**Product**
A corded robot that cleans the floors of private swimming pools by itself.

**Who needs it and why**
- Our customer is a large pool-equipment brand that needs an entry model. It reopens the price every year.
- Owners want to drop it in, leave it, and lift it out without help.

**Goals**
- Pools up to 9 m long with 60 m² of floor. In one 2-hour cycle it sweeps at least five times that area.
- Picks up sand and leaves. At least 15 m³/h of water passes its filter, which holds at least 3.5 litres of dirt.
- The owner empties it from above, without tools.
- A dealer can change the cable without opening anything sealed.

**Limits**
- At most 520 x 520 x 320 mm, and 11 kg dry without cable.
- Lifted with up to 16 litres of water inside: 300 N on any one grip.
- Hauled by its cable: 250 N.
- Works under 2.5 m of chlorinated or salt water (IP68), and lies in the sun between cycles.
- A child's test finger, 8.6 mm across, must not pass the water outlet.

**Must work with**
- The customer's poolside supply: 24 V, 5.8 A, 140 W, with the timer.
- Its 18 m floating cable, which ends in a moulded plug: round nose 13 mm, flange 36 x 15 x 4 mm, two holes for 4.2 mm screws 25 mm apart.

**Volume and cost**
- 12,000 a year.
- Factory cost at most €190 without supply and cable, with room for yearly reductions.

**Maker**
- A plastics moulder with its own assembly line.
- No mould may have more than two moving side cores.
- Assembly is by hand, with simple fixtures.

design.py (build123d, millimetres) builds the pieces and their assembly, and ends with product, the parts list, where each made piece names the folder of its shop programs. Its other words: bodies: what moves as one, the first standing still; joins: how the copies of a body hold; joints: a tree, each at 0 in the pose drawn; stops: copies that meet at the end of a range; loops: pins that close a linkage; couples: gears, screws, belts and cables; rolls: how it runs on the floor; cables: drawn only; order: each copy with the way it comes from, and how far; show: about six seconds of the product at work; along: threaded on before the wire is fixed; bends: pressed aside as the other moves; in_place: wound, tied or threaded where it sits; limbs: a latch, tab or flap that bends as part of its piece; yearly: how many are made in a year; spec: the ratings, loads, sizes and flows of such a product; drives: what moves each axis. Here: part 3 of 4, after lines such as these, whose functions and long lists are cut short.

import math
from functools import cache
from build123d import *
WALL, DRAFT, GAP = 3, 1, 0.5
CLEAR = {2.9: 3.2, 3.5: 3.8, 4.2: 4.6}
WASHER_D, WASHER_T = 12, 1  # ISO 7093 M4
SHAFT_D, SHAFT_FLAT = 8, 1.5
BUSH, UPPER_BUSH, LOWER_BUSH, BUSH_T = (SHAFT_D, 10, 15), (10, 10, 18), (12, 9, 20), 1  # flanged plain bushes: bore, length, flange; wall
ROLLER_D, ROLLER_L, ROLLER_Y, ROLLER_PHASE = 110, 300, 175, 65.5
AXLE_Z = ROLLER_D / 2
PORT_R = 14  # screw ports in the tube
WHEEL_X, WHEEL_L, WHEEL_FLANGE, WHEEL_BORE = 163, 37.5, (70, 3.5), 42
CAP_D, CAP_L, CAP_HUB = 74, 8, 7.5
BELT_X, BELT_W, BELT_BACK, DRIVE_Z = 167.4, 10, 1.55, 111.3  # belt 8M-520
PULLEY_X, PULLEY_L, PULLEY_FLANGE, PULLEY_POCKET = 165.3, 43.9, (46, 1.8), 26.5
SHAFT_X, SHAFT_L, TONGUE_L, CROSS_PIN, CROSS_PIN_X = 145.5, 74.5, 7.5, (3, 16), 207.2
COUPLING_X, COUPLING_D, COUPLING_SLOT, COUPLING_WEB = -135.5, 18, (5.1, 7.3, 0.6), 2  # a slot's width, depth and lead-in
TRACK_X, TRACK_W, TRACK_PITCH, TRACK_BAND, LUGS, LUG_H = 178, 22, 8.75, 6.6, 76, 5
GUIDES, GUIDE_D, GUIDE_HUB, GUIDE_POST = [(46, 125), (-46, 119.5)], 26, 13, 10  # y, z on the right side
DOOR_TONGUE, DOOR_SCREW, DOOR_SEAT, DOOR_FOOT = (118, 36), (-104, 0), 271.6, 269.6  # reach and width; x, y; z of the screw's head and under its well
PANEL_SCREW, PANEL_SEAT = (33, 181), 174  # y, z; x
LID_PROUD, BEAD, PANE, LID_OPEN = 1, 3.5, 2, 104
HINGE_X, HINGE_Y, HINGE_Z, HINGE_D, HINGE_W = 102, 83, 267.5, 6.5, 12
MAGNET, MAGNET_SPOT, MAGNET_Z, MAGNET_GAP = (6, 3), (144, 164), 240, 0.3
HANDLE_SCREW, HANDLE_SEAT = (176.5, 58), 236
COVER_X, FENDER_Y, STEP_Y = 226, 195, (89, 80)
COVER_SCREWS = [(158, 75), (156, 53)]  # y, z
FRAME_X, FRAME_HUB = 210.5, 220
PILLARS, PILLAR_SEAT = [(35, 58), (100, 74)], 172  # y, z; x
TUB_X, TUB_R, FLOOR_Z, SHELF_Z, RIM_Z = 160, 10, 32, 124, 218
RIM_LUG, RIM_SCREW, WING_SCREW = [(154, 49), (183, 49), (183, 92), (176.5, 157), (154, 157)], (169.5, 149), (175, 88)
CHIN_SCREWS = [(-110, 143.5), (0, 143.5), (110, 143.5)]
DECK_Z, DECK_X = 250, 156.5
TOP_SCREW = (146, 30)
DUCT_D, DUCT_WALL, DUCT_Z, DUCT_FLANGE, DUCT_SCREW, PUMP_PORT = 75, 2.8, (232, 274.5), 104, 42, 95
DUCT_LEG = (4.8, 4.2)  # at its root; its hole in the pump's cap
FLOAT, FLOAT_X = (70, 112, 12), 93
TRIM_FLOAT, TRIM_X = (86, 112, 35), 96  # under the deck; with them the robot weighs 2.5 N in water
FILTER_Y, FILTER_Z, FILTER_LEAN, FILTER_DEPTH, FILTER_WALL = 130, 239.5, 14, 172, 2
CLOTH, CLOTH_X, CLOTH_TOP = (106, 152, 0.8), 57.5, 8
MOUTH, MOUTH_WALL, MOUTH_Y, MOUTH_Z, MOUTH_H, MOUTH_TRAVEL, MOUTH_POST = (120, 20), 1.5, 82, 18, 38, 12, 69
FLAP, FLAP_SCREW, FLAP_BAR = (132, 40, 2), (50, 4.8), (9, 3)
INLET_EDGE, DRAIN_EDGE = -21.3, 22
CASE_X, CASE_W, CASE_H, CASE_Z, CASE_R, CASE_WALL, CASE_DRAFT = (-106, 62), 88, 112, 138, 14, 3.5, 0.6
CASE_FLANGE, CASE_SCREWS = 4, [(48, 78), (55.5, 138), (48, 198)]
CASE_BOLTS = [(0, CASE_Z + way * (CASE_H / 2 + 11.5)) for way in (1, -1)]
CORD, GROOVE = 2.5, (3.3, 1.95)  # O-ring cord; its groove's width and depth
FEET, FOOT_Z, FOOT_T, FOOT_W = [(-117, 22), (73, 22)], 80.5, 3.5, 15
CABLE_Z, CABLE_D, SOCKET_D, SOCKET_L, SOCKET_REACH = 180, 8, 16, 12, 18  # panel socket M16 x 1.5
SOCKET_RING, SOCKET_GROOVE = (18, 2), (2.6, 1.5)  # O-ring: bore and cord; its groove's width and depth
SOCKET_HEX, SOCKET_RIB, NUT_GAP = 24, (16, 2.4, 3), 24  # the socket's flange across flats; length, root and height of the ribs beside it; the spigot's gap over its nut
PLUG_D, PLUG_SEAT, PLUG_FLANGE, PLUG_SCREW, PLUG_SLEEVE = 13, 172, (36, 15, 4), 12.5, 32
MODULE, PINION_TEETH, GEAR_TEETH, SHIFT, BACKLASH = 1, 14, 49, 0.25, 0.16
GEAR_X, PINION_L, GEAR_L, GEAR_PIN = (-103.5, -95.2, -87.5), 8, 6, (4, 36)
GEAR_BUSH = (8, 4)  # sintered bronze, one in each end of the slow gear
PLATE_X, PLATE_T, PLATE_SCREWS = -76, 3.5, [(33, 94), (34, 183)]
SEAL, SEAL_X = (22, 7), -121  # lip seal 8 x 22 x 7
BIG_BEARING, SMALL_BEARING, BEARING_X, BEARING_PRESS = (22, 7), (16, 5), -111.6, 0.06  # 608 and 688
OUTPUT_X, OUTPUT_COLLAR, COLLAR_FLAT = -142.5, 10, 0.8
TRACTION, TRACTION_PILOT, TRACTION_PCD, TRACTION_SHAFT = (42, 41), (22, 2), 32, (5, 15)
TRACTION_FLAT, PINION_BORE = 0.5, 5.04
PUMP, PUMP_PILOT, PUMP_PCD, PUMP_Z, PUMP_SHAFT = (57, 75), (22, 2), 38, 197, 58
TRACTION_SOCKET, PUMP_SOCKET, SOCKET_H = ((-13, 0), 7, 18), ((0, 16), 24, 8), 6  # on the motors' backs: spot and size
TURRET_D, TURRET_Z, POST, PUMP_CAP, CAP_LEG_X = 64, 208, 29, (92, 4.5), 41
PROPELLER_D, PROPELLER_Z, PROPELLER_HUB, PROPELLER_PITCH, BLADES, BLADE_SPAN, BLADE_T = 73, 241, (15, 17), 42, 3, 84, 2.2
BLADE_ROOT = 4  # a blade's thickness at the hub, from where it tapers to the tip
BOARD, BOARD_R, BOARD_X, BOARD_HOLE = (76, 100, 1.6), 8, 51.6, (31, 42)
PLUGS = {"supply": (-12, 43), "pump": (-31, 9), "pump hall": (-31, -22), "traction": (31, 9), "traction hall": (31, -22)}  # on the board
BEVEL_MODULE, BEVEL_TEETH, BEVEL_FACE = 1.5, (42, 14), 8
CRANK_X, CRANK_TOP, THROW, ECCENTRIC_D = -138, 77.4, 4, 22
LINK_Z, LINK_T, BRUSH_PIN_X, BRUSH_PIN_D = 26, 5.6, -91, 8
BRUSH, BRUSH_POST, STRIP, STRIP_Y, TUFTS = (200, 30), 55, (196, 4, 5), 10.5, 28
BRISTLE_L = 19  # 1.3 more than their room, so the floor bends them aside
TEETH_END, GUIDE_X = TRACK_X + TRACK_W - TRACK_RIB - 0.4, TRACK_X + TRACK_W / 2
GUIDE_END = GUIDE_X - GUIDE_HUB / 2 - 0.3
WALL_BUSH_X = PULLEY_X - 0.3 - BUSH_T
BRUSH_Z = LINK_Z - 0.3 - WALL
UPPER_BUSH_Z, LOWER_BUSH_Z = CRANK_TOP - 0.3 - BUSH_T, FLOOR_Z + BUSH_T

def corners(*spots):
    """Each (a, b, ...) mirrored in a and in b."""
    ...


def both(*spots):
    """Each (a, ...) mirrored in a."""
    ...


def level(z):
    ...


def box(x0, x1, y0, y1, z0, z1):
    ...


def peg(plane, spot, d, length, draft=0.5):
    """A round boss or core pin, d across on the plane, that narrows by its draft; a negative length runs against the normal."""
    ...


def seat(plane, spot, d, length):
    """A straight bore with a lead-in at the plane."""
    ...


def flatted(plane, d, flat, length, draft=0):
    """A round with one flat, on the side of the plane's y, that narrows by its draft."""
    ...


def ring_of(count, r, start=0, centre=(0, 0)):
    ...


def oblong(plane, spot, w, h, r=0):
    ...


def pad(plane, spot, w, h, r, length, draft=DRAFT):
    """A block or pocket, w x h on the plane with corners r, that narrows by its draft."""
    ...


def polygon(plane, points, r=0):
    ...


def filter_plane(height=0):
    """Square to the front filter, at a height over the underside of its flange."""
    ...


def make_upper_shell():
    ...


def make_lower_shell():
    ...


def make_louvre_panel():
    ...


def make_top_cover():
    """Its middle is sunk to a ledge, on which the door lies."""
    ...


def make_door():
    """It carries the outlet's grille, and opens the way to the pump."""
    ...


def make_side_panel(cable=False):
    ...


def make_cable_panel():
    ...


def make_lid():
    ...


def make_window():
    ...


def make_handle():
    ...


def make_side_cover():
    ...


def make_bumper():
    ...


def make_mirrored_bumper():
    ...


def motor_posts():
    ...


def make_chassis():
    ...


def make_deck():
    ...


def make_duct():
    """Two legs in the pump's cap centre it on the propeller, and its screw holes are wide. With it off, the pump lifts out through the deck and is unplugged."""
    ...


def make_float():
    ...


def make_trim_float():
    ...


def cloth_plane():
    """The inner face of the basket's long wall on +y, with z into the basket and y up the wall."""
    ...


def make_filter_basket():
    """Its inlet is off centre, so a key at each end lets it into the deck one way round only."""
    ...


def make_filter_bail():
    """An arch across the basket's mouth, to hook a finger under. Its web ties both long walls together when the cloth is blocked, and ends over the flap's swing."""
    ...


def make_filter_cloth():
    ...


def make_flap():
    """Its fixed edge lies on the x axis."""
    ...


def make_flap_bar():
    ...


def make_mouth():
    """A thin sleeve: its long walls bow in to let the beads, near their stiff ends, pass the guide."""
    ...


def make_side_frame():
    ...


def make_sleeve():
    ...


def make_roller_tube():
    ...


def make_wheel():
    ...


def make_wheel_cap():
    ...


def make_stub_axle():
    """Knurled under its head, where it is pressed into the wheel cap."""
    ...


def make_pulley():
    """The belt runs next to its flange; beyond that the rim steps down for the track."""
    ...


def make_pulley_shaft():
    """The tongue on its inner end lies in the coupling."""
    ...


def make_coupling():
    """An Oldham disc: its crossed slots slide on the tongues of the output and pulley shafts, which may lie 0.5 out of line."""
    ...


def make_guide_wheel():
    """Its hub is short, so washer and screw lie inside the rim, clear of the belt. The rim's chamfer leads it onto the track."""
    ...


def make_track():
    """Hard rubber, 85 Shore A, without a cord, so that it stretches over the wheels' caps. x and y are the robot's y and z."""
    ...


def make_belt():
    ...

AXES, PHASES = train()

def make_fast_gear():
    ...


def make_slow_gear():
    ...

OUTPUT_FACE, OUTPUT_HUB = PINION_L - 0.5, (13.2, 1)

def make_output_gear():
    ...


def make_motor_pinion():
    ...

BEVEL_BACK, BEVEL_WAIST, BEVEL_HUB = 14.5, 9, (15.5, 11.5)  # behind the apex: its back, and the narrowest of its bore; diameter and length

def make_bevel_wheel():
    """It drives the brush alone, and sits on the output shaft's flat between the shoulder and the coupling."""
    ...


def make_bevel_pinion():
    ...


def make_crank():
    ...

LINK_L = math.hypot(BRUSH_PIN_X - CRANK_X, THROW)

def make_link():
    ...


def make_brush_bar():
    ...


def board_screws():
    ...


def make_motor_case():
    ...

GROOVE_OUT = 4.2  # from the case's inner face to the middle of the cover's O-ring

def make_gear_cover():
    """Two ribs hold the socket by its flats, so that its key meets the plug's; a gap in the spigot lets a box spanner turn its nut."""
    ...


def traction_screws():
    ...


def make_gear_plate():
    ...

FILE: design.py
OUTPUT_STEPS = [x - OUTPUT_X for x in (BEARING_X + BIG_BEARING[1], PLATE_X - SMALL_BEARING[1], PLATE_X)]
OUTPUT_FLATS = (CRANK_X + BEVEL_BACK - OUTPUT_X, GEAR_X[0] + OUTPUT_FACE - OUTPUT_X)


def make_output_shaft():
    a, b, end = OUTPUT_STEPS
    r, collar = SHAFT_D / 2, OUTPUT_COLLAR / 2
    with BuildPart() as shaft:
        with BuildSketch(Plane.XZ):
            Polygon((0, 0), (r - 0.6, 0), (r, 1.5), (r, a), (collar, a), (collar, b), (r, b), (r, end - 0.5), (r - 0.5, end), (0, end), align=None)
        revolve(axis=Axis.Z)
        add([box(-6, 6, r - SHAFT_FLAT, 6, 0, OUTPUT_FLATS[0]), box(-6, 6, SHAFT_FLAT - r, -6, 0, TONGUE_L), box(-6, 6, collar - COLLAR_FLAT, 6, a, OUTPUT_FLATS[1])], mode=Mode.SUBTRACT)
    return shaft.part


CAP_SKIRT, SEAL_SEAT, SEAL_LIP, RING_Z = TURRET_D / 2 - 0.15, PUMP_PILOT[1] + 0.4 + 2 * SEAL[1], 15, 5.5
CAP_STEP = TURRET_Z - PUMP_Z
CAP_TOP, CAP_BOSS = CAP_STEP + PUMP_CAP[1], (SEAL[0] + 6.4, SEAL_SEAT + 2.5)


def cap_holes():
    """Spot, diameter and depth: for the motor's screws, the case's four posts and the duct's two legs."""
    return [*[(spot, 4.4, CAP_TOP) for spot in ring_of(4, PUMP_PCD / 2)], *[(spot, 4, PUMP_CAP[1]) for spot in corners((POST, POST))], *[(spot, DUCT_LEG[1], PUMP_CAP[1]) for spot in both((CAP_LEG_X, 0))]]


def make_pump_cap():
    """It cools the motor, whose face is at z = 0. Its top is flat, so no water stands round the screws, and it holds two seals with grease between them."""
    r, seal, (boss, crown) = PUMP_CAP[0] / 2, SEAL[0] / 2, CAP_BOSS
    with BuildPart() as cap:
        with BuildSketch(Plane.XZ):
            Polygon((seal + 0.4, 0), (CAP_SKIRT - 0.5, 0), (CAP_SKIRT, 1.2), (CAP_SKIRT, CAP_STEP), (r, CAP_STEP), (r, CAP_TOP), (boss / 2, CAP_TOP), (boss / 2, crown - 1), (boss / 2 - 1, crown),
                    (SEAL_LIP / 2, crown), (SEAL_LIP / 2, SEAL_SEAT), (seal, SEAL_SEAT), (seal, 1), align=None)
            with Locations((CAP_SKIRT, RING_Z)):
                Rectangle(2 * (CAP_SKIRT - TURRET_D / 2 + GROOVE[1] + 0.05), GROOVE[0], mode=Mode.SUBTRACT)
        revolve(axis=Axis.Z)
        add([peg(level(CAP_TOP), spot, d, -depth, 0) for spot, d, depth in cap_holes()], mode=Mode.SUBTRACT)
    return cap.part


def blade_z(angle):
    """The height of a blade's middle surface, at an angle from its middle."""
    return PROPELLER_HUB[1] / 2 - PROPELLER_PITCH * angle / 360


def helicoid(r0, r1, span, low, high, swell=lambda a: 0):
    """A solid round the z axis between two heights, which are functions of the angle. At r0 each moves outward by the swell."""
    rows = []
    for a in (span * (k / 8 - 0.5) for k in range(9)):
        rows.append(polygon(Plane.XZ.rotated((0, 0, a)), [(r0, low(a) - swell(a)), (r1, low(a)), (r1, high(a)), (r0, high(a) + swell(a))]))
    return Solid.make_loft(rows)


def make_propeller():
    """It blows upward when it turns counter-clockwise, seen from above, which tightens its screw."""
    d, h = PROPELLER_HUB
    half = lambda a, t=BLADE_T: t / 2 * (1 - 0.5 * (2 * a / BLADE_SPAN) ** 2)
    blade = helicoid(d / 2 - 1, PROPELLER_D / 2, BLADE_SPAN, lambda a: blade_z(a) - half(a), lambda a: blade_z(a) + half(a), lambda a: half(a, BLADE_ROOT - BLADE_T))
    with BuildPart() as propeller:
        add([peg(level(h / 2), (0, 0), d, length, DRAFT) for length in (h / 2, -h / 2)])
        add([blade.rotate(Axis.Z, k * 360 / BLADES) for k in range(BLADES)])
        add([flatted(level(PUMP_Z + PUMP_SHAFT - PROPELLER_Z), SHAFT_D + 0.04, 1, -h, -0.55), peg(level(0), (0, 0), 4.3, h, 0)], mode=Mode.SUBTRACT)
    return propeller.part


def make_board():
    with BuildPart() as board:
        with BuildSketch():
            RectangleRounded(*BOARD[:2], BOARD_R)
            with Locations(*corners(BOARD_HOLE)):
                Circle(CLEAR[2.9] / 2, mode=Mode.SUBTRACT)
        extrude(amount=BOARD[2])
    return board.part


# ---------------------------------------------------------------- bought parts

def turned(*points):
    with BuildPart() as part:
        with BuildSketch(Plane.XZ):
            Polygon(*points, align=None)
        revolve(axis=Axis.Z)
    return part.part


def make_ring(bore, d, length):
    return turned((bore / 2, 0), (d / 2, 0), (d / 2, length), (bore / 2, length))


def make_screw(d, length, head, high, tip):
    """A pan head screw with a cross recess."""
    r = head / 2
    with BuildPart() as screw:
        add(turned((0, -length), (d * (0.1 if tip > 1 else 0.38), -length), (d / 2, tip - length), (d / 2, 0), (r, 0), (r, high * 0.55), (r * 0.65, high), (0, high)))
        with BuildSketch(level(high)):
            Rectangle(head * 0.55, head * 0.13)
            Rectangle(head * 0.13, head * 0.55)
        extrude(amount=-high * 0.55, mode=Mode.SUBTRACT)
    return screw.part


@cache
def make_tapping_screw(d, length):
    return make_screw(d, length, round(1.9 * d, 1), 0.83 * d, 0.8 * d)


def make_machine_screw(d, length):
    return make_screw(d, length, {3: 5.6, 4: 8}[d], {3: 2.4, 4: 3.1}[d], 0.12 * d)


def make_locknut():
    """ISO 10511 M4."""
    with BuildPart() as nut:
        with BuildSketch():
            RegularPolygon(3.5, 6, major_radius=False)
            Circle(2, mode=Mode.SUBTRACT)
        extrude(amount=3.2)
        add(turned((2, 3.2), (3.4, 3.2), (3.4, 4.4), (2.8, 5), (2, 5)))
    return nut.part


def make_pin(d, length):
    c = d / 10
    return turned((0, 0), (d / 2 - c, 0), (d / 2, c), (d / 2, length - c), (d / 2 - c, length), (0, length))


def make_magnet():
    return turned((0, 0), (MAGNET[0] / 2, 0), (MAGNET[0] / 2, MAGNET[1]), (0, MAGNET[1]))


def make_bush(bore, length, flange):
    """The flange stands on z = 0."""
    r, out, end = bore / 2, bore / 2 + BUSH_T, BUSH_T - length
    return turned((r, end), (out - 0.45, end), (out, end + 0.8), (out, 0), (flange / 2, 0), (flange / 2, BUSH_T), (r + 0.3, BUSH_T), (r, BUSH_T - 0.3))


def make_gear_bush():
    d, length = GEAR_BUSH
    with BuildPart() as bush:
        add(make_ring(GEAR_PIN[0] + 0.03, d, length))
        chamfer(bush.edges().filter_by(GeomType.CIRCLE), 0.2)
    return bush.part


def make_lip_seal():
    """The open side with the spring faces +z, and a second lip keeps the grease in."""
    r, out, w = SHAFT_D / 2, SEAL[0] / 2, SEAL[1]
    return turned((r, 0.3), (r + 1.5, 0), (out - 0.5, 0), (out, 0.7), (out, w - 0.7), (out - 0.5, w), (out - 2, w), (out - 2, 2), (r + 2.2, 2), (r + 2.5, w - 0.4), (r + 1.6, w - 0.4), (r, w - 2), (r + 1.4, 2), (r + 1.4, 1.2))


def make_cap_ring():
    with BuildPart() as ring:
        Torus(TURRET_D / 2 - GROOVE[1] - 0.05 + CORD / 2, CORD / 2)
    return ring.part


def make_cover_ring():
    """As it lies in its groove, with its cord still round."""
    path = oblong(Plane.XY, (0, 0), CASE_W + 2 * GROOVE_OUT, CASE_H + 2 * GROOVE_OUT, CASE_R + GROOVE_OUT)
    with BuildPart() as ring:
        with BuildSketch(Plane(path @ 0, z_dir=path % 0)):
            Circle(CORD / 2)
        sweep(path=path)
    return ring.part


def make_socket_ring():
    with BuildPart() as ring:
        Torus(sum(SOCKET_RING) / 2, SOCKET_RING[1] / 2)
    return ring.part


def make_socket():
    """Its flange stands on z = 0, with a groove for the O-ring; a key in its bore clocks the plug."""
    r, ring, (w, deep) = SOCKET_D / 2, sum(SOCKET_RING) / 2, SOCKET_GROOVE
    with BuildPart() as socket:
        with BuildSketch():
            RegularPolygon(SOCKET_HEX / 2, 6, major_radius=False)
        extrude(amount=4)
        add(turned((0, -SOCKET_L), (r, -SOCKET_L), (r, 0), (10, 0), (10, SOCKET_REACH), (0, SOCKET_REACH)))
        add([make_ring(2 * ring - w, 2 * ring + w, deep), seat(level(SOCKET_REACH), (0, 0), PLUG_D + 0.1, -12.5), pad(level(-SOCKET_L), (0, 0), 11, 7, 1, 6, 0)], mode=Mode.SUBTRACT)
        add(box(-0.9, 0.9, PLUG_D / 2 - 1, PLUG_D / 2 + 1, SOCKET_REACH - 13, SOCKET_REACH - 9))
    return socket.part


def make_plug():
    """Moulded on the cable: a nose that seals in the socket, a screw flange that stands on z = 0, and a sleeve that eases the bend."""
    r, nose, (w, h, t) = PLUG_D / 2, SOCKET_REACH - 12 - PLUG_SEAT - CASE_X[0] + CASE_FLANGE, PLUG_FLANGE
    with BuildPart() as body:
        with BuildSketch():
            RectangleRounded(w, h, 5)
            with Locations(*both((PLUG_SCREW, 0))):
                Circle(CLEAR[4.2] / 2, mode=Mode.SUBTRACT)
        extrude(amount=t)
        add(turned((0, nose), (r - 0.5, nose), (r, nose + 1), (r, t), (r + 0.5, t), (CABLE_D / 2 + 1, PLUG_SLEEVE), (0, PLUG_SLEEVE)))
        add(box(-1, 1, r - 1.1, r, nose, nose + 3.5), mode=Mode.SUBTRACT)
    return body.part


def make_gland_nut():
    with BuildPart() as nut:
        with BuildSketch():
            RegularPolygon(11, 6, major_radius=False)
            Circle(SOCKET_D / 2, mode=Mode.SUBTRACT)
        extrude(amount=5)
    return nut.part


def motor_body(size, pilot, shaft, holes, thread, deep, socket):
    """A brushless motor's case with its stator and bearings; the face is at z = 0, the shaft leaves along +z, and a keyed socket stands on the back."""
    (d, length), r, (at, w, h) = size, size[0] / 2, socket
    with BuildPart() as motor:
        add(turned((shaft / 2 + 0.05, pilot[1]), (pilot[0] / 2 - 0.02, pilot[1]), (pilot[0] / 2 - 0.02, 0), (r - 1, 0), (r, -1), (r, -8), (r - 0.5, -8), (r - 0.5, 9 - length), (r, 9 - length), (r, 1 - length), (r - 1, -length),
                   (0, -length), (0, 3 - length), (shaft / 2 + 0.05, 3 - length), (shaft / 2 + 0.05, 10 - length), (d / 4 + 0.5, 10 - length), (d / 4 + 0.5, -9), (shaft / 2 + 0.05, -9)))
        add([peg(level(0), spot, thread, -deep, 0) for spot in holes], mode=Mode.SUBTRACT)
        add(pad(level(-length), at, w, h, 1, -SOCKET_H, 0))
        mouth = level(-length - SOCKET_H)
        add([pad(mouth, at, w - 2, h - 2, 0, SOCKET_H - 1, 0), pad(mouth, (at[0] + w / 2 - 1, at[1]), 3, 2, 0, SOCKET_H - 1, 0)], mode=Mode.SUBTRACT)
    return motor.part


def motor_rotor(size, shaft, reach, flat, flat_from, thread=0):
    d, length = size
    with BuildPart() as rotor:
        add(turned((0, 3.2 - length), (shaft / 2, 3.2 - length), (shaft / 2, 10.2 - length), (d / 4, 10.2 - length), (d / 4, -9.2), (shaft / 2, -9.2), (shaft / 2, reach - 0.4), (shaft / 2 - 0.4, reach), (0, reach)))
        add(box(-6, 6, shaft / 2 - flat, 6, flat_from, reach), mode=Mode.SUBTRACT)
        if thread:
            add(peg(level(reach), (0, 0), thread, -10, 0), mode=Mode.SUBTRACT)
    return rotor.part


def make_traction_motor():
    return motor_body(TRACTION, TRACTION_PILOT, TRACTION_SHAFT[0], ring_of(4, TRACTION_PCD / 2, 45), 3, 8, TRACTION_SOCKET)


def make_traction_rotor():
    return motor_rotor(TRACTION, *TRACTION_SHAFT, TRACTION_FLAT, PLATE_X + PLATE_T - GEAR_X[2] - PINION_L)


def make_pump_motor():
    return motor_body(PUMP, PUMP_PILOT, SHAFT_D, ring_of(4, PUMP_PCD / 2), 4, 10, PUMP_SOCKET)


def make_pump_rotor():
    return motor_rotor(PUMP, SHAFT_D, PUMP_SHAFT, 1, PROPELLER_Z - PUMP_Z, 4)


def make_bristle_strip():
    """As it stands on the floor, with its tufts trailing."""
    length, w, h = STRIP
    with BuildPart() as strip:
        Box(length - 0.1, w - 0.05, h, align=(Align.CENTER, Align.CENTER, Align.MAX))
        with BuildSketch(level(-h)):
            with GridLocations(length / TUFTS, 1, TUFTS, 1):
                SlotOverall(5.5, 3)
        extrude(amount=BRISTLE_L, dir=(math.sqrt(BRISTLE_L ** 2 - (BRUSH_Z - h) ** 2), 0, h - BRUSH_Z))
    return strip.part


# ---------------------------------------------------------------- assembly

def axial(x, spot=(0, 0), turn=0, way=1):
    """A place at x and (y, z) whose z points along way * x, turned about the robot's x axis."""
    return Location(Plane((x, *spot), x_dir=(0, way, 0), z_dir=(way, 0, 0))) * Rot(0, 0, turn if way > 0 else 180 - turn)


def downward(x, y, z):
    return Pos(x, y, z) * Rot(180, 0, 0)


ENDS = (Location(), Rot(0, 0, 180))  # front and rear, or right and left
SIDES = (1, -1)
ROLLERS = ((-ROLLER_Y, AXLE_Z), (ROLLER_Y, AXLE_Z))

FILTERS = [end * Location(filter_plane()) for end in ENDS]
FLAPS = [place * Pos(0, INLET_EDGE, FILTER_WALL - FILTER_DEPTH) for place in FILTERS] + [end * downward(0, -DRAIN_EDGE, FLOOR_Z) for end in ENDS]

if __name__ == "__main__":
    wheels = [axial(way * WHEEL_X, spot, ROLLER_PHASE, way) for spot in ROLLERS for way in SIDES]
    guides = [(end, spot) for end in ENDS for spot in GUIDES]
    mouth_posts = [end * Pos(x, -MOUTH_Y, MOUTH_Z + MOUTH_H) for end in ENDS for x in (-MOUTH_POST, MOUTH_POST)]
    brush_posts = [downward(x, 0, BRUSH_Z - 0.3) for x in (-BRUSH_POST, BRUSH_POST)]
    pump_screws = [Pos(*spot, PUMP_Z + CAP_TOP) for spot in ring_of(4, PUMP_PCD / 2)]
    apex, cover_x = (CRANK_X, 0, DRIVE_Z), CASE_X[0] - CASE_FLANGE
    socket_place, plug_place = (axial(x, (0, CABLE_Z), 180, -1) for x in (cover_x, -PLUG_SEAT))

    upper_shell, lower_shell, louvre_panel, handle, lid, window = make_upper_shell(), make_lower_shell(), make_louvre_panel(), make_handle(), make_lid(), make_window()
    side_frame, side_cover, bumper, mirrored_bumper = make_side_frame(), make_side_cover(), make_bumper(), make_mirrored_bumper()
    basket, bail, cloth, flap, flap_bar, mouth = make_filter_basket(), make_filter_bail(), make_filter_cloth(), make_flap(), make_flap_bar(), make_mouth()
    top_float, trim_float = make_float(), make_trim_float()
    sleeve, roller_tube, wheel, wheel_cap, stub_axle = make_sleeve(), make_roller_tube(), make_wheel(), make_wheel_cap(), make_stub_axle()
    track, pulley, pulley_shaft, guide_wheel = make_track(), make_pulley(), make_pulley_shaft(), make_guide_wheel()
    magnet, bush, lip_seal, strip = make_magnet(), make_bush(*BUSH), make_lip_seal(), make_bristle_strip()
    washer, sealing_washer, cross_pin, gear_pin = make_ring(4.3, WASHER_D, WASHER_T), make_ring(4.1, 7, 1), make_pin(*CROSS_PIN), make_pin(*GEAR_PIN)
    small_screw, middle_screw, large_screw = make_tapping_screw(2.9, 9.5), make_tapping_screw(3.5, 13), make_tapping_screw(4.2, 16)
    m3_screw, m4_screw = make_machine_screw(3, 10), make_machine_screw(4, 25)

    assembly = Compound(children=[
        Pos() * make_chassis(),  # Chassis-1
        Pos() * make_deck(),  # Deck-1
        Pos() * make_top_cover(),  # Top cover-1
        *[Pos(*spot, DECK_Z + WALL) * middle_screw for spot in corners(TOP_SCREW)],  # Top screw
        Pos() * make_duct(),  # Duct-1
        *[Pos(*spot, DECK_Z + WALL) * middle_screw for spot in corners((DUCT_SCREW, DUCT_SCREW))],  # Duct screw
        Pos() * make_door(),  # Door-1
        Pos(*DOOR_SCREW, DOOR_SEAT) * small_screw,  # Door screw-1
        *[Pos(x, 0, DECK_Z) * top_float for x in (-FLOAT_X, FLOAT_X)],  # Float
        *[downward(x, 0, DECK_Z - WALL) * trim_float for x in (-TRIM_X, TRIM_X)],  # Trim float
        *[end * upper_shell for end in ENDS],  # Upper shell
        *[downward(*spot, RIM_Z - WALL) * large_screw for spot in corners(RIM_SCREW)],  # Rim screw
        *[downward(*spot, RIM_Z - 2 * WALL) * make_tapping_screw(4.2, 19) for spot in corners(WING_SCREW)],  # Wing screw
        *[end * lower_shell for end in ENDS],  # Lower shell
        *[end * downward(x, -y, SHELF_Z - WALL) * large_screw for end in ENDS for x, y in CHIN_SCREWS],  # Shelf screw
        *[end * louvre_panel for end in ENDS],  # Louvre panel
        ENDS[0] * make_side_panel(),  # Side panel-1
        ENDS[1] * make_cable_panel(),  # Cable panel-1
        *[end * axial(PANEL_SEAT + WALL, PANEL_SCREW) * large_screw for end in ENDS],  # Panel screw
        *[end * handle for end in ENDS],  # Handle
        *[downward(*spot, RIM_Z - WALL) * make_tapping_screw(4.2, 38) for spot in corners(HANDLE_SCREW)],  # Handle screw
        *[end * lid for end in ENDS],  # Lid
        *[end * window for end in ENDS],  # Window
        *[end * Pos(x, -y, MAGNET_Z + MAGNET_GAP) * magnet for end in ENDS for x, y in both(MAGNET_SPOT)],  # Lid magnet
        *[downward(*spot, MAGNET_Z) * magnet for spot in corners(MAGNET_SPOT)],  # Deck magnet
        *[place * basket for place in FILTERS],  # Filter basket
        *[place * bail for place in FILTERS],  # Filter bail
        *[place * end * Location(cloth_plane()) * Pos(way * CLOTH_X, 0, 0) * cloth for place in FILTERS for end in ENDS for way in SIDES],  # Filter cloth
        *[place * flap for place in FLAPS],  # Flap
        *[place * Pos(0, FLAP_SCREW[1], FLAP[2]) * flap_bar for place in FLAPS],  # Flap bar
        *[place * Pos(*spot, FLAP[2] + FLAP_BAR[1]) * make_tapping_screw(2.9, 13) for place in FLAPS for spot in both(FLAP_SCREW)],  # Flap screw
        *[end * Pos(0, -MOUTH_Y, MOUTH_Z) * mouth for end in ENDS],  # Mouth
        *[place * washer for place in mouth_posts],  # Mouth washer
        *[place * Pos(0, 0, WASHER_T) * middle_screw for place in mouth_posts],  # Mouth screw
        *[end * side_frame for end in ENDS],  # Side frame
        *[end * axial(PILLAR_SEAT + WALL, spot) * large_screw for end in ENDS for spot in both(*PILLARS)],  # Frame screw
        *[end * axial(FRAME_X, spot, 0, -1) * bush for end in ENDS for spot in (*ROLLERS, AXES[0])],  # Frame bush
        *[axial(way * WALL_BUSH_X, AXES[0], 0, way) * bush for way in SIDES],  # Wall bush
        *[end * side_cover for end in ENDS],  # Side cover
        *[end * axial(COVER_X, spot) * middle_screw for end in ENDS for spot in both(*COVER_SCREWS)],  # Cover screw
        *[end * bumper for end in ENDS],  # Bumper
        *[end * mirrored_bumper for end in ENDS],  # Mirrored bumper
        *[axial(0, spot) * sleeve for spot in ROLLERS],  # Sleeve
        *[axial(0, spot, ROLLER_PHASE) * roller_tube for spot in ROLLERS],  # Roller tube
        *[place * wheel for place in wheels],  # Wheel
        *[place * Pos(0, 0, WHEEL_L) * wheel_cap for place in wheels],  # Wheel cap
        *[place * Pos(0, 0, WHEEL_L - CAP_HUB) * stub_axle for place in wheels],  # Stub axle
        *[place * Pos(*spot, WHEEL_L + WALL) * make_tapping_screw(4.2, 55) for place in wheels for spot in both((PORT_R, 0))],  # Wheel screw
        *[end * axial(-TRACK_X - TRACK_W) * track for end in ENDS[::-1]],  # Track
        axial(-BELT_X - BELT_W) * make_belt(),  # Belt-1
        *[axial(way * PULLEY_X, AXES[0], 90 - 90 * way, way) * pulley for way in SIDES],  # Pulley
        *[axial(way * SHAFT_X, AXES[0], 90 - 90 * way, way) * pulley_shaft for way in SIDES],  # Pulley shaft
        *[Pos(way * CROSS_PIN_X, CROSS_PIN[1] / 2, DRIVE_Z) * Rot(90, 0, 0) * cross_pin for way in SIDES],  # Cross pin
        *[end * axial(GUIDE_X, spot) * guide_wheel for end, spot in guides],  # Guide wheel
        *[end * axial(GUIDE_END, spot, 0, -1) * washer for end, spot in guides],  # Guide washer
        *[end * axial(GUIDE_END - WASHER_T, spot, 0, -1) * middle_screw for end, spot in guides],  # Guide screw
        Pos() * make_motor_case(),  # Motor case-1
        *[Pos(*spot, FOOT_Z + FOOT_T) * large_screw for spot in motor_posts()],  # Foot screw
        Pos() * make_gear_cover(),  # Gear cover-1
        axial(CASE_X[0] - GROOVE[1] / 2, (0, CASE_Z)) * make_cover_ring(),  # Cover ring-1
        *[axial(cover_x, spot, 0, -1) * large_screw for spot in both(*CASE_SCREWS)],  # Case screw
        *[axial(cover_x, spot, 0, -1) * make_machine_screw(4, 16) for spot in CASE_BOLTS],  # Case bolt
        *[axial(CASE_X[0] + CASE_FLANGE, spot) * make_locknut() for spot in CASE_BOLTS],  # Case nut
        socket_place * make_socket(),  # Socket-1
        socket_place * Pos(0, 0, SOCKET_GROOVE[1] / 2) * make_socket_ring(),  # Socket ring-1
        socket_place * downward(0, 0, -CASE_FLANGE) * make_gland_nut(),  # Gland nut-1
        plug_place * make_plug(),  # Plug-1
        *[plug_place * Pos(x, 0, PLUG_FLANGE[2]) * large_screw for x in (-PLUG_SCREW, PLUG_SCREW)],  # Plug screw
        axial(SEAL_X + SEAL[1] + 0.3, AXES[0], 0, -1) * lip_seal,  # Lip seal-1
        Pos(0, 0, PUMP_Z + SEAL_SEAT - SEAL[1]) * lip_seal,  # Lip seal-2
        Pos(0, 0, PUMP_Z + SEAL_SEAT - 2 * SEAL[1]) * lip_seal,  # Lip seal-3
        axial(BEARING_X, AXES[0]) * make_ring(13.1, *BIG_BEARING),  # Cover bearing outer-1
        axial(BEARING_X, AXES[0]) * make_ring(SHAFT_D, 12.5, BIG_BEARING[1]),  # Cover bearing inner-1
        axial(PLATE_X - SMALL_BEARING[1], AXES[0]) * make_ring(11, *SMALL_BEARING),  # Plate bearing outer-1
        axial(PLATE_X - SMALL_BEARING[1], AXES[0]) * make_ring(SHAFT_D, 10.6, SMALL_BEARING[1]),  # Plate bearing inner-1
        axial(OUTPUT_X, AXES[0]) * make_output_shaft(),  # Output shaft-1
        axial(GEAR_X[0], AXES[0]) * make_output_gear(),  # Output gear-1
        axial(GEAR_X[0], AXES[1], PHASES[1]) * make_slow_gear(),  # Slow gear-1
        *[axial(GEAR_X[0] + x, AXES[1]) * make_gear_bush() for x in (0, PINION_L + GEAR_L - GEAR_BUSH[1])],  # Gear bush
        axial(GEAR_X[1], AXES[2], PHASES[2]) * make_fast_gear(),  # Fast gear-1
        axial(GEAR_X[2], AXES[3], PHASES[3]) * make_motor_pinion(),  # Motor pinion-1
        *[axial(cover_x, spot) * gear_pin for spot in AXES[1:3]],  # Gear pin
        Pos() * make_gear_plate(),  # Gear plate-1
        *[axial(PLATE_X + PLATE_T, spot) * large_screw for spot in both(*PLATE_SCREWS)],  # Plate screw
        axial(PLATE_X + PLATE_T, AXES[3], 0, -1) * make_traction_motor(),  # Traction motor-1
        axial(PLATE_X + PLATE_T, AXES[3], PHASES[3] + 180, -1) * make_traction_rotor(),  # Traction rotor-1
        *[axial(PLATE_X, spot, 0, -1) * m3_screw for spot in traction_screws()],  # Traction screw
        axial(BOARD_X, (0, CASE_Z), 180, -1) * make_board(),  # Board-1
        *[axial(BOARD_X - BOARD[2], spot, 0, -1) * small_screw for spot in board_screws()],  # Board screw
        Pos(0, 0, PUMP_Z) * make_pump_cap(),  # Pump cap-1
        Pos(0, 0, PUMP_Z + RING_Z) * make_cap_ring(),  # Cap ring-1
        *[Pos(*spot, TURRET_Z + PUMP_CAP[1]) * middle_screw for spot in corners((POST, POST))],  # Cap screw
        Pos(0, 0, PUMP_Z) * make_pump_motor(),  # Pump motor-1
        Pos(0, 0, PUMP_Z) * make_pump_rotor(),  # Pump rotor-1
        *[place * sealing_washer for place in pump_screws],  # Sealing washer
        *[place * Pos(0, 0, 1) * m4_screw for place in pump_screws],  # Pump screw
        Pos(0, 0, PROPELLER_Z) * make_propeller(),  # Propeller-1
        Pos(0, 0, PROPELLER_Z + PROPELLER_HUB[1]) * make_machine_screw(4, 12),  # Propeller screw-1
        axial(CRANK_X, AXES[0], 180, -1) * make_bevel_wheel(),  # Bevel wheel-1
        axial(COUPLING_X, AXES[0], 180, -1) * make_coupling(),  # Coupling-1
        Pos(*apex) * make_bevel_pinion(),  # Bevel pinion-1
        Pos(CRANK_X, 0, CRANK_TOP + BEVEL_FACE + 2.4) * small_screw,  # Pinion screw-1
        Pos(CRANK_X, 0, UPPER_BUSH_Z) * make_bush(*UPPER_BUSH),  # Upper crank bush-1
        downward(CRANK_X, 0, LOWER_BUSH_Z) * make_bush(*LOWER_BUSH),  # Lower crank bush-1
        Pos(CRANK_X, 0, 0) * make_crank(),  # Crank-1
        Pos(CRANK_X, THROW, LINK_Z) * Rot(0, 0, -math.degrees(math.asin(THROW / LINK_L))) * make_link(),  # Link-1
        Pos(0, 0, BRUSH_Z) * make_brush_bar(),  # Brush bar-1
        *[Pos(0, y, BRUSH_Z) * strip for y in (-STRIP_Y, STRIP_Y)],  # Bristle strip
        *[place * washer for place in brush_posts],  # Brush washer
        *[place * Pos(0, 0, WASHER_T) * middle_screw for place in brush_posts],  # Brush screw
    ])


# ---------------------------------------------------------------- product

def copies(name, *numbers):
    return [f"{name}-{n}" for n in numbers]


def first(name, count):
    return copies(name, *range(1, count + 1))


def made(material, finish, *names, **more):
    return {name: {"folder": name.lower().replace(" ", "_"), "material": material, "finish": finish, **more} for name in names}


def bought(what, *names, finish="stainless steel", **more):
    return {name: {"bought": what, "finish": finish, **more} for name in names}


def thread(male, d, pitch, spots, z0, z1):
    return [{"male": male, "d": d, "pitch": pitch, "from": [*spot, z0], "to": [*spot, z1]} for spot in spots]


def put(names, way=None, travel=30):
    return {"put": [names] if isinstance(names, str) else names, **({"from": list(way), "travel": travel} if way else {})}


def group(name, *steps):
    return {"group": name, "steps": list(steps)}


def hinge(name, at, axis, on="frame", **more):
    return {"name": name, "type": "hinge", "on": on, "moves": name, "at": list(at), "axis": list(axis), **more}


def slide(name, at, axis, limits, **more):
    return {"name": name, "type": "slide", "on": "frame", "moves": name, "at": list(at), "axis": list(axis), "range": limits, **more}


def cable(d, finish, *points):
    return {"d": d, "finish": finish, "through": [["frame", list(at), list(way)] for at, way in points]}


def plug(name):
    u, v = PLUGS[name]
    return (BOARD_X - BOARD[2] - 6, -u, CASE_Z + v), RIGHT


def pump_lead(x):
    return (x, PUMP_SOCKET[0][1], PUMP_Z - PUMP[1] - SOCKET_H), DOWN


def traction_lead(up):
    return (PLATE_X + PLATE_T + TRACTION[1] + SOCKET_H, AXES[3][0] + TRACTION_SOCKET[0][0], AXES[3][1] + up), RIGHT


RIGHT, LEFT, BACK, FRONT, UP, DOWN = (1, 0, 0), (-1, 0, 0), (0, 1, 0), (0, -1, 0), (0, 0, 1), (0, 0, -1)
OUTWARD = (RIGHT, LEFT)
END_NAMES = ("front", "rear")
FILTER_WAYS = [(0, j * math.sin(math.radians(FILTER_LEAN)), math.cos(math.radians(FILTER_LEAN))) for j in (-1, 1)]
GUIDE_AXES = [(way * GUIDE_X, way * y, z) for way in SIDES for y, z in GUIDES]
SLATE, YELLOW, GREY, DARK, WHITE = "#4b5862 plastic", "#f5d808 plastic", "#9a989a plastic", "#25282b plastic", "#e8e6df plastic"
TRACTION_NAME = "brushless motor 42 mm, 24 V 25 W, 3000 rpm, 0.08 N m, Hall sensors and thermistor, keyed socket, pilot 22, 4 x M3 on 32"
PUMP_NAME = "brushless motor 57 mm, 24 V 85 W, 2800 rpm, 0.29 N m, Hall sensors, keyed socket, pilot 22, 4 x M4 on 38, stainless shaft 8 x 58"


def flap_limb(n, name, angle):
    root, plane = FLAP_BAR[0] + 3, Plane(FLAPS[n - 1])
    return {"name": name, "of": f"Flap-{n}", "box": [[-FLAP[0] / 2 - 1, root, -1], [FLAP[0] / 2 + 1, FLAP[1] + 1, FLAP[2] + 1]],
            "at": list(plane.from_local_coords((0, root, FLAP[2] / 2))), "axis": list(plane.x_dir), "range": [0, angle]}


def flap_steps(n, way):
    return [put(f"Flap-{n}", way, 220), put(f"Flap bar-{n}", way, 220), put(copies("Flap screw", 2 * n - 1, 2 * n), way, 220)]


def filter_steps(n):
    way = FILTER_WAYS[n - 1]
    cloths = [{"put": [name], "path": [list(Vector(0, 6, 0).rotate(Axis.X, FILTER_LEAN * (3 - 2 * n)) * (1 if (k > 1) == (n == 1) else -1)), [200 * v for v in way]]} for k, name in enumerate(copies("Filter cloth", *range(4 * n - 3, 4 * n + 1)))]
    return [group(f"filter {n}", put(f"Filter basket-{n}"), *flap_steps(n, way), *cloths, put(f"Filter bail-{n}", way, 150)), put(f"@filter {n}", way, 260)]


def roller_steps(n):
    steps = [put(f"Roller tube-{n}"), put(f"Sleeve-{n}", RIGHT, 330)]
    for k, way in zip((2 * n - 1, 2 * n), OUTWARD):
        steps += [put(f"Wheel-{k}", way), group(f"cap {k}", put(f"Wheel cap-{k}"), put(f"Stub axle-{k}", [-v for v in way])), put(f"@cap {k}", way), put(copies("Wheel screw", 2 * k - 1, 2 * k), way, 70)]
    return [group(f"roller {n}", *steps), put(f"@roller {n}", DOWN, 120)]


def side_steps(n):
    out, inward, pair = OUTWARD[n - 1], OUTWARD[2 - n], (2 * n - 1, 2 * n)
    frame = group(f"side {n}", put(f"Side frame-{n}"), put(copies("Frame bush", *range(3 * n - 2, 3 * n + 1)), inward), *[put(copies(name, *pair), inward, 50) for name in ("Guide wheel", "Guide washer", "Guide screw")])
    four = range(4 * n - 3, 4 * n + 1)
    return [put(f"Pulley-{n}", out, 60), group(f"shaft {n}", put(f"Pulley shaft-{n}"), put(f"Cross pin-{n}", BACK)), put(f"@shaft {n}", out, 100),
            *[{"put": [name], "in_place": "wound"} for name in ["Belt-1"] * (n == 2) + [f"Track-{n}"]],  # endless, and looped over the wheels' ends
            frame, put(f"@side {n}", out, 70), put(copies("Frame screw", *four), out, 70), put(f"Side cover-{n}", out, 100), put(copies("Cover screw", *four), out), put([f"Bumper-{n}", f"Mirrored bumper-{n}"], out)]


product = {
    "name": "Robotic pool cleaner",
    "yearly": 12000,
    "pieces": {
        **made("ASA", SLATE, "Top cover", "Door", "Upper shell", "Lower shell", "Louvre panel", "Side panel", "Cable panel", "Side cover"),
        **made("ASA", YELLOW, "Lid"),
        **made("PP-GF30", YELLOW, "Handle"),
        **made("PC", "clear", "Window"),
        **made("TPU", GREY, "Bumper", "Mirrored bumper"),
        **made("ABS", DARK, "Chassis", "Deck", "Duct"),
        **made("PP-GF30", DARK, "Side frame", "Motor case", "Gear cover", "Gear plate", "Propeller"),
        **made("PP", GREY, "Filter basket", "Filter bail", "Flap bar", "Brush bar"),
        **made("PP-GF30", GREY, "Mouth", flexible=True),  # glass-filled, so that the suction doesn't draw its long walls in and free the beads
        **made("fabric", "#4a4a4c fabric", "Filter cloth"),  # looped-pile polypropylene
        **made("rubber EPDM", "black rubber", "Flap"),
        **made("rubber EPDM", "#a3a1a3 rubber", "Track"),
        **made("foam", "#8e8c8f foam", "Sleeve"),
        **made("foam", "white foam", "Float", "Trim float"),  # closed-cell polyethylene
        **made("PVC", GREY, "Roller tube"),
        **made("acetal (POM)", GREY, "Wheel", "Wheel cap"),
        **made("acetal (POM)", WHITE, "Pulley", "Guide wheel", "Fast gear", "Bevel pinion", "Crank", "Link"),
        **made("PBT-GF30", DARK, "Bevel wheel"),
        **made("sintered steel", "steel", "Motor pinion", "Slow gear"),
        **made("sintered steel", "blackened steel", "Output gear"),  # the gears run in grease, in the dry case
        **made("phosphor bronze", "bronze", "Coupling"),
        **made("stainless steel 316", "stainless steel", "Stub axle", "Pulley shaft", "Output shaft"),
        **made("aluminium 6061-T6", "anodised aluminium", "Pump cap"),
        **made("FR4", "green", "Board"),
        **bought(TRACTION_NAME, "Traction motor", finish="steel", material="steel", grams=230, threads=thread(False, 3, 0.5, ring_of(4, TRACTION_PCD / 2, 45), 0, -8)),
        **bought(TRACTION_NAME, "Traction rotor", finish="steel", material="steel", grams=60),
        **bought(PUMP_NAME, "Pump motor", finish="steel", material="steel", grams=620, threads=thread(False, 4, 0.7, ring_of(4, PUMP_PCD / 2), 0, -10)),
        **bought(PUMP_NAME, "Pump rotor", material="stainless steel", grams=230, threads=thread(False, 4, 0.7, [(0, 0)], PUMP_SHAFT, PUMP_SHAFT - 10)),
        **bought("timing belt HTD 8M, 10 wide, endless, 520 long, 65 teeth, corded polyurethane", "Belt", finish="black rubber", material="rubber", grams=25, flexible=True),
        **bought("BEARING 608", "Cover bearing outer", "Cover bearing inner", finish="steel"),
        **bought("BEARING 688", "Plate bearing outer", "Plate bearing inner", finish="steel"),
        **bought("flanged plain bush 8 x 10 x 10, flange 15, plastic", "Frame bush", "Wall bush", finish="dark grey plastic", material="filled pa6 with solid lubricant", grams=0.55),
        **bought("flanged plain bush 10 x 12 x 10, flange 18, plastic", "Upper crank bush", finish="dark grey plastic", material="filled pa6 with solid lubricant", grams=0.7),
        **bought("flanged plain bush 12 x 14 x 9, flange 20, plastic", "Lower crank bush", finish="dark grey plastic", material="filled pa6 with solid lubricant", grams=0.75),
        **bought("sintered bronze bush 4 x 8 x 4", "Gear bush", finish="bronze", material="sintered bronze SINT-A50, oil-soaked", grams=1),
        **bought("rotary shaft seal 8 x 22 x 7, nbr, twin lip, packed with grease, stainless spring", "Lip seal", finish="black rubber", material="rubber", grams=5),
        **bought("ORING 60x2.5", "Cap ring", finish="black rubber"),
        **bought("O-ring 125 x 2.5, NBR", "Cover ring", finish="black rubber", material="rubber", grams=2.4),
        **bought("ORING 18x2", "Socket ring", finish="black rubber"),
        **bought("panel socket M16 x 1.5, 3 poles, 10 A, potted, IP68", "Socket", finish=DARK, material="pa6", grams=12, threads=thread(True, SOCKET_D, 1.5, [(0, 0)], 0, -SOCKET_L)),
        **bought("gland locknut M16 x 1.5, nylon", "Gland nut", finish=DARK, material="pa6", grams=1, threads=thread(False, SOCKET_D, 1.5, [(0, 0)], 0, 5)),
        **bought("plug of the floating cable, moulded on: 3 poles, 10 A, IP68, with bend sleeve and a screw flange for 500 N", "Plug", finish=DARK, material="pa6", grams=18),
        **bought("strip brush 196 long, nylon bristles 19 high, filament 0.15", "Bristle strip", finish=WHITE, material="pa6", grams=9),
        **bought("MAGNET 6x3", "Lid magnet", "Deck magnet", finish="black"),  # epoxy-coated
        **bought("ISO2338 3x16", "Cross pin"),
        **bought("ISO2338 4x36", "Gear pin"),
        **bought("large washer ISO 7093 M4, stainless A4", "Mouth washer", "Guide washer", "Brush washer", material="stainless steel", grams=0.8),
        **bought("bonded seal M4, 7 x 1, stainless A4 with an NBR lip", "Sealing washer", material="stainless steel", grams=0.2),
        **bought("ISO7045 M3x10", "Traction screw"),  # all screws are A4 stainless; the metric ones have a locking patch
        **bought("ISO7045 M4x12", "Propeller screw"),
        **bought("ISO7045 M4x16", "Case bolt"),
        **bought("ISO7045 M4x25", "Pump screw"),
        **bought("ISO10511 M4", "Case nut"),
        **bought("TAPPING 2.9x9.5", "Board screw", "Pinion screw", "Door screw"),
        **bought("TAPPING 2.9x13", "Flap screw"),
        **bought("TAPPING 3.5x13", "Top screw", "Duct screw", "Mouth screw", "Cover screw", "Guide screw", "Cap screw", "Brush screw"),
        **bought("TAPPING 4.2x16", "Rim screw", "Shelf screw", "Panel screw", "Frame screw", "Foot screw", "Case screw", "Plate screw", "Plug screw"),
        **bought("TAPPING 4.2x19", "Wing screw"),
        **bought("TAPPING 4.2x38", "Handle screw"),
        **bought("TAPPING 4.2x55", "Wheel screw"),
    },
    "bodies": {
        "frame": ["Chassis-1"],
        **{f"{end} roller": [f"Roller tube-{n}", f"Sleeve-{n}", *[f"{name}-{k}" for name in ("Wheel", "Wheel cap", "Stub axle") for k in (2 * n - 1, 2 * n)], *copies("Wheel screw", *range(4 * n - 3, 4 * n + 1))] for n, end in enumerate(END_NAMES, 1)},
        "idler": ["Pulley-1", "Pulley shaft-1", "Cross pin-1"],
        "output": ["Pulley-2", "Pulley shaft-2", "Cross pin-2", "Coupling-1", "Bevel wheel-1", "Output shaft-1", "Output gear-1", "Cover bearing inner-1", "Plate bearing inner-1"],
        **{f"guide {n}": [f"Guide wheel-{n}"] for n in range(1, 5)},
        "slow gear": ["Slow gear-1", *first("Gear bush", 2)],
        "fast gear": ["Fast gear-1"],
        "traction rotor": ["Traction rotor-1", "Motor pinion-1"],
        "propeller": ["Pump rotor-1", "Propeller-1", "Propeller screw-1"],
        "crank": ["Crank-1", "Bevel pinion-1", "Pinion screw-1"],
        "link": ["Link-1"],
        "brush": ["Brush bar-1", *first("Bristle strip", 2)],
        **{f"{end} mouth": [f"Mouth-{n}"] for n, end in enumerate(END_NAMES, 1)},
        **{f"{end} lid": [f"Lid-{n}", f"Window-{n}", *copies("Lid magnet", 2 * n - 1, 2 * n)] for n, end in enumerate(END_NAMES, 1)},
        **{f"{end} filter": [f"Filter basket-{n}", f"Filter bail-{n}", f"Flap-{n}", f"Flap bar-{n}", *copies("Flap screw", 2 * n - 1, 2 * n), *copies("Filter cloth", *range(4 * n - 3, 4 * n + 1))] for n, end in enumerate(END_NAMES, 1)},
    },
    "joins": [
        *[[f"Sleeve-{n}", f"Roller tube-{n}", "press"] for n in (1, 2)],
        *[[f"Stub axle-{n}", f"Wheel cap-{n}", "press"] for n in range(1, 5)],
        # Bushes, bearings and seals are drawn without the oversize that they are sold with; each is also shut in by its neighbours
        *[[f"Frame bush-{n}", f"Side frame-{(n + 2) // 3}", "press"] for n in range(1, 7)],
        *[[name, "Chassis-1", "press"] for name in (*first("Wall bush", 2), "Upper crank bush-1", "Lower crank bush-1")],
        *[[f"Cross pin-{n}", f"Pulley shaft-{n}", "press"] for n in (1, 2)],
        *[[f"{name}-{n}", f"Side cover-{n}", "snap"] for name in ("Bumper", "Mirrored bumper") for n in (1, 2)],
        *[[f"Window-{n}", f"Lid-{n}", "snap"] for n in (1, 2)],
        ["Door-1", "Duct-1", "snap"],
        *[[f"Lid magnet-{n}", f"Lid-{(n + 1) // 2}", "glue"] for n in range(1, 5)],
        *[[name, "Deck-1", "glue"] for name in first("Deck magnet", 4)],
        *[[name, "Deck-1", "press"] for name in first("Float", 2) + first("Trim float", 2)],
        *[[f"Filter cloth-{n}", f"Filter basket-{(n + 3) // 4}", "weld"] for n in range(1, 9)],  # ultrasonic, round each window
        *[[f"Filter bail-{n}", f"Filter basket-{n}", "weld"] for n in (1, 2)],  # ultrasonic, along the vees, with the horn in each fin's outer groove
        *[[name, "Brush bar-1", "snap"] for name in first("Bristle strip", 2)],
        *[[name, "Gear cover-1", "press"] for name in ("Lip seal-1", "Cover bearing outer-1", *first("Gear pin", 2))],
        *[[name, "Output shaft-1", "press"] for name in ("Cover bearing inner-1", "Plate bearing inner-1")],
        *[[name, "Slow gear-1", "press"] for name in first("Gear bush", 2)],
        ["Plate bearing outer-1", "Gear plate-1", "press"],
        *[[name, "Pump cap-1", "press"] for name in copies("Lip seal", 2, 3)],
        ["Motor pinion-1", "Traction rotor-1", "glue"],  # the flat drives it, and retaining compound keeps it on
    ],
    "joints": [
        *[hinge(f"{end} roller", (0, *spot), RIGHT) for end, spot in zip(END_NAMES, ROLLERS)],
        hinge("output", (-TRACK_X, *AXES[0]), RIGHT),
        hinge("idler", (TRACK_X, *AXES[0]), RIGHT),
        *[hinge(f"guide {n}", at, RIGHT) for n, at in enumerate(GUIDE_AXES, 1)],
        *[hinge(name, (x + PINION_L / 2, *spot), RIGHT) for name, x, spot in zip(("slow gear", "fast gear", "traction rotor"), GEAR_X, AXES[1:])],
        hinge("propeller", (0, 0, PUMP_Z), UP),
        hinge("crank", (CRANK_X, 0, CRANK_TOP), UP),
        hinge("link", (CRANK_X, THROW, LINK_Z), UP, on="crank"),
        slide("brush", (0, 0, BRUSH_Z), RIGHT, [-THROW, THROW + 0.2]),
        *[slide(f"{end} mouth", (0, j * MOUTH_Y, FLOOR_Z), DOWN, [0, MOUTH_TRAVEL], holds_by=[f"Mouth-{n}", "Chassis-1"]) for n, end, j in zip((1, 2), END_NAMES, (-1, 1))],
        *[hinge(f"{end} lid", (0, j * HINGE_Y, HINGE_Z), (j, 0, 0), range=[0, LID_OPEN], holds_by="hand") for end, j in zip(END_NAMES, (-1, 1))],  # magnets keep it shut, and it stands open past centre
        *[slide(f"{end} filter", (0, j * FILTER_Y, FILTER_Z), way, [0, FILTER_DEPTH + 50], comes_out=True, holds_by="hand", after={f"{end} lid": LID_OPEN}) for end, j, way in zip(END_NAMES, (-1, 1), FILTER_WAYS)],
    ],
    "stops": [
        *[{"joint": f"{end} mouth", "at": 0, "between": [f"Mouth-{n}", f"Mouth washer-{2 * n}"]} for n, end in enumerate(END_NAMES, 1)],
        *[{"joint": f"{end} mouth", "at": MOUTH_TRAVEL, "between": [f"Mouth-{n}", "Chassis-1"]} for n, end in enumerate(END_NAMES, 1)],
        *[{"joint": f"{end} lid", "at": 0, "between": [f"Lid-{n}", "Deck-1"]} for n, end in enumerate(END_NAMES, 1)],
        *[{"joint": f"{end} lid", "at": LID_OPEN, "between": [f"Lid-{n}", "Deck-1"]} for n, end in enumerate(END_NAMES, 1)],
        *[{"joint": f"{end} filter", "at": 0, "between": [f"Filter basket-{n}", "Deck-1"]} for n, end in enumerate(END_NAMES, 1)],
    ],
    "bends": [[name, "Chassis-1"] for name in first("Mouth", 2)],
    "limbs": [flap_limb(1, "front inlet flap", 70), flap_limb(2, "rear inlet flap", 70), flap_limb(3, "front drain flap", 45), flap_limb(4, "rear drain flap", 45)],
    "loops": [{"between": ["link", "brush"], "at": [BRUSH_PIN_X, 0, LINK_Z], "axis": list(UP)}],
    "couples": [
        {"follows": "output", "drive": "rear roller", "between": ["Pulley-2", "Wheel-4"], "belt": "Belt-1"},
        {"follows": "front roller", "drive": "rear roller", "between": ["Wheel-2", "Wheel-4"], "belt": "Track-2"},
        {"follows": "idler", "drive": "rear roller", "between": ["Pulley-1", "Wheel-3"], "belt": "Track-1"},
        *[{"follows": f"guide {n}", "drive": "rear roller", "between": [f"Guide wheel-{n}", f"Wheel-{2 + (n + 1) // 2}"], "belt": f"Track-{(n + 1) // 2}", "crossed": True} for n in range(1, 5)],
        {"follows": "slow gear", "drive": "output", "ratio": -GEAR_TEETH / PINION_TEETH, "between": ["Slow gear-1", "Output gear-1"]},
        {"follows": "fast gear", "drive": "slow gear", "ratio": -GEAR_TEETH / PINION_TEETH, "between": ["Fast gear-1", "Slow gear-1"]},
        {"follows": "traction rotor", "drive": "fast gear", "ratio": -GEAR_TEETH / PINION_TEETH, "between": ["Motor pinion-1", "Fast gear-1"]},
        {"follows": "crank", "drive": "output", "ratio": BEVEL_TEETH[0] / BEVEL_TEETH[1], "between": ["Bevel pinion-1", "Bevel wheel-1"]},
    ],
    "drives": [
        {"joint": "rear roller", "by": ["Traction motor-1", "Traction rotor-1"], "rated": 3, "peak": 4.5, "speed": 305},  # 0.08 N m x 59 less losses; 0.29 m/s; the board limits the current at the peak
        # The pump steers too. With it stopped, the robot lies on the floor with 2.5 N and skids round at 0.5 x 2.5 N x 0.195 m = 0.24 N m. Each start kicks it with 0.45 N m,
        # before the jet has built up; the board pulses the pump until the gyroscope reads the new heading.
        {"joint": "propeller", "by": ["Pump motor-1", "Pump rotor-1"], "rated": 0.28, "peak": 0.45, "speed": 16800},  # 17 m3/h
    ],
    "rolls": {"along": list(FRONT), "wheels": [["front roller", "Sleeve-1"], ["rear roller", "Sleeve-2"]], "driven_by": "rear roller"},
    # Rails: 24 V, 5.8 A by the floating cable (2 x 1.5 mm2 and a core for the full-filter lamp) to J1 and the 8 A fuse. The poolside supply gives 26.5 V, and holds the switch, the timer and the lamp.
    # 5 V, 0.1 A from the step-down regulator U1, for the low gates and the Hall sensors; 3.3 V, 25 mA from U4, for the controller, the gyroscope, the shunts' amplifiers U5 and U6 and the Hall lines' pull-ups.
    # Pump motor, 4.3 A: bridge Q2 to Q10, phases on J2, Hall sensors on J3. Traction motor, 1.4 A: bridge Q11 to Q19, phases on J4, Hall sensors and thermistor on J5; the current is cut back at 100 C.
    # No two of the board's plugs are alike. Each lead lies in a loop under the motors, long enough to reach out of the case.
    # The cable is 18 m long; its plug's flange is screwed to the chassis, which takes the pull. Only its last half metre is drawn, and no supply
    "cables": [
        cable(CABLE_D, "#2f86c9 rubber", ((-229, 420, 120), FRONT), ((-229, 26, CABLE_Z), FRONT), ((-PLUG_SEAT - PLUG_SLEEVE, 0, CABLE_Z), RIGHT)),
        cable(4, "red plastic", ((CASE_X[0] - CASE_FLANGE + SOCKET_L, 0, CABLE_Z), RIGHT), ((PLATE_X, 9, CABLE_Z + 4), RIGHT), ((-56, 22, 166), DOWN), ((-56, 26, 108), DOWN), ((-40, 28, 91), RIGHT),
              ((12, 24, 91), RIGHT), ((28, 24, 108), UP), ((28, 22, 163), UP), plug("supply")),
        cable(4, "yellow plastic", pump_lead(6), ((-9, 16, 100), LEFT), ((-26, 0, 97), FRONT), ((-10, -16, 97), RIGHT), ((8, 2, 97), BACK), ((24, 32, 116), UP), plug("pump")),
        cable(3, "black plastic", pump_lead(-6), ((-17, 16, 106), LEFT), ((-52, 14, 106), LEFT), ((-64, 2, 106), FRONT), ((-52, -10, 106), RIGHT), ((8, -10, 106), RIGHT), ((32, 14, 110), BACK), plug("pump hall")),
        cable(3, "yellow plastic", traction_lead(4), ((-12, -35, 150), DOWN), ((-28, -36, 120), LEFT), ((-46, -34, 106), DOWN), ((-30, -32, 92), RIGHT), ((14, -32, 92), RIGHT), ((30, -35, 110), UP), plug("traction")),
        cable(3, "black plastic", traction_lead(-4), ((-15, -29, 146), DOWN), ((-30, -25, 128), LEFT), ((-50, -24, 128), LEFT), ((-62, -24, 116), DOWN), ((-50, -24, 104), RIGHT), ((14, -25, 106), RIGHT), plug("traction hall")),
    ],
    "order": [
        put("Chassis-1"),
        *[put(f"Wall bush-{n}", way) for n, way in enumerate(OUTWARD, 1)],
        *[put(first(name, count), UP, 230) for name, count in (("Mouth", 2), ("Mouth washer", 4), ("Mouth screw", 4))],
        *flap_steps(3, DOWN), *flap_steps(4, DOWN),
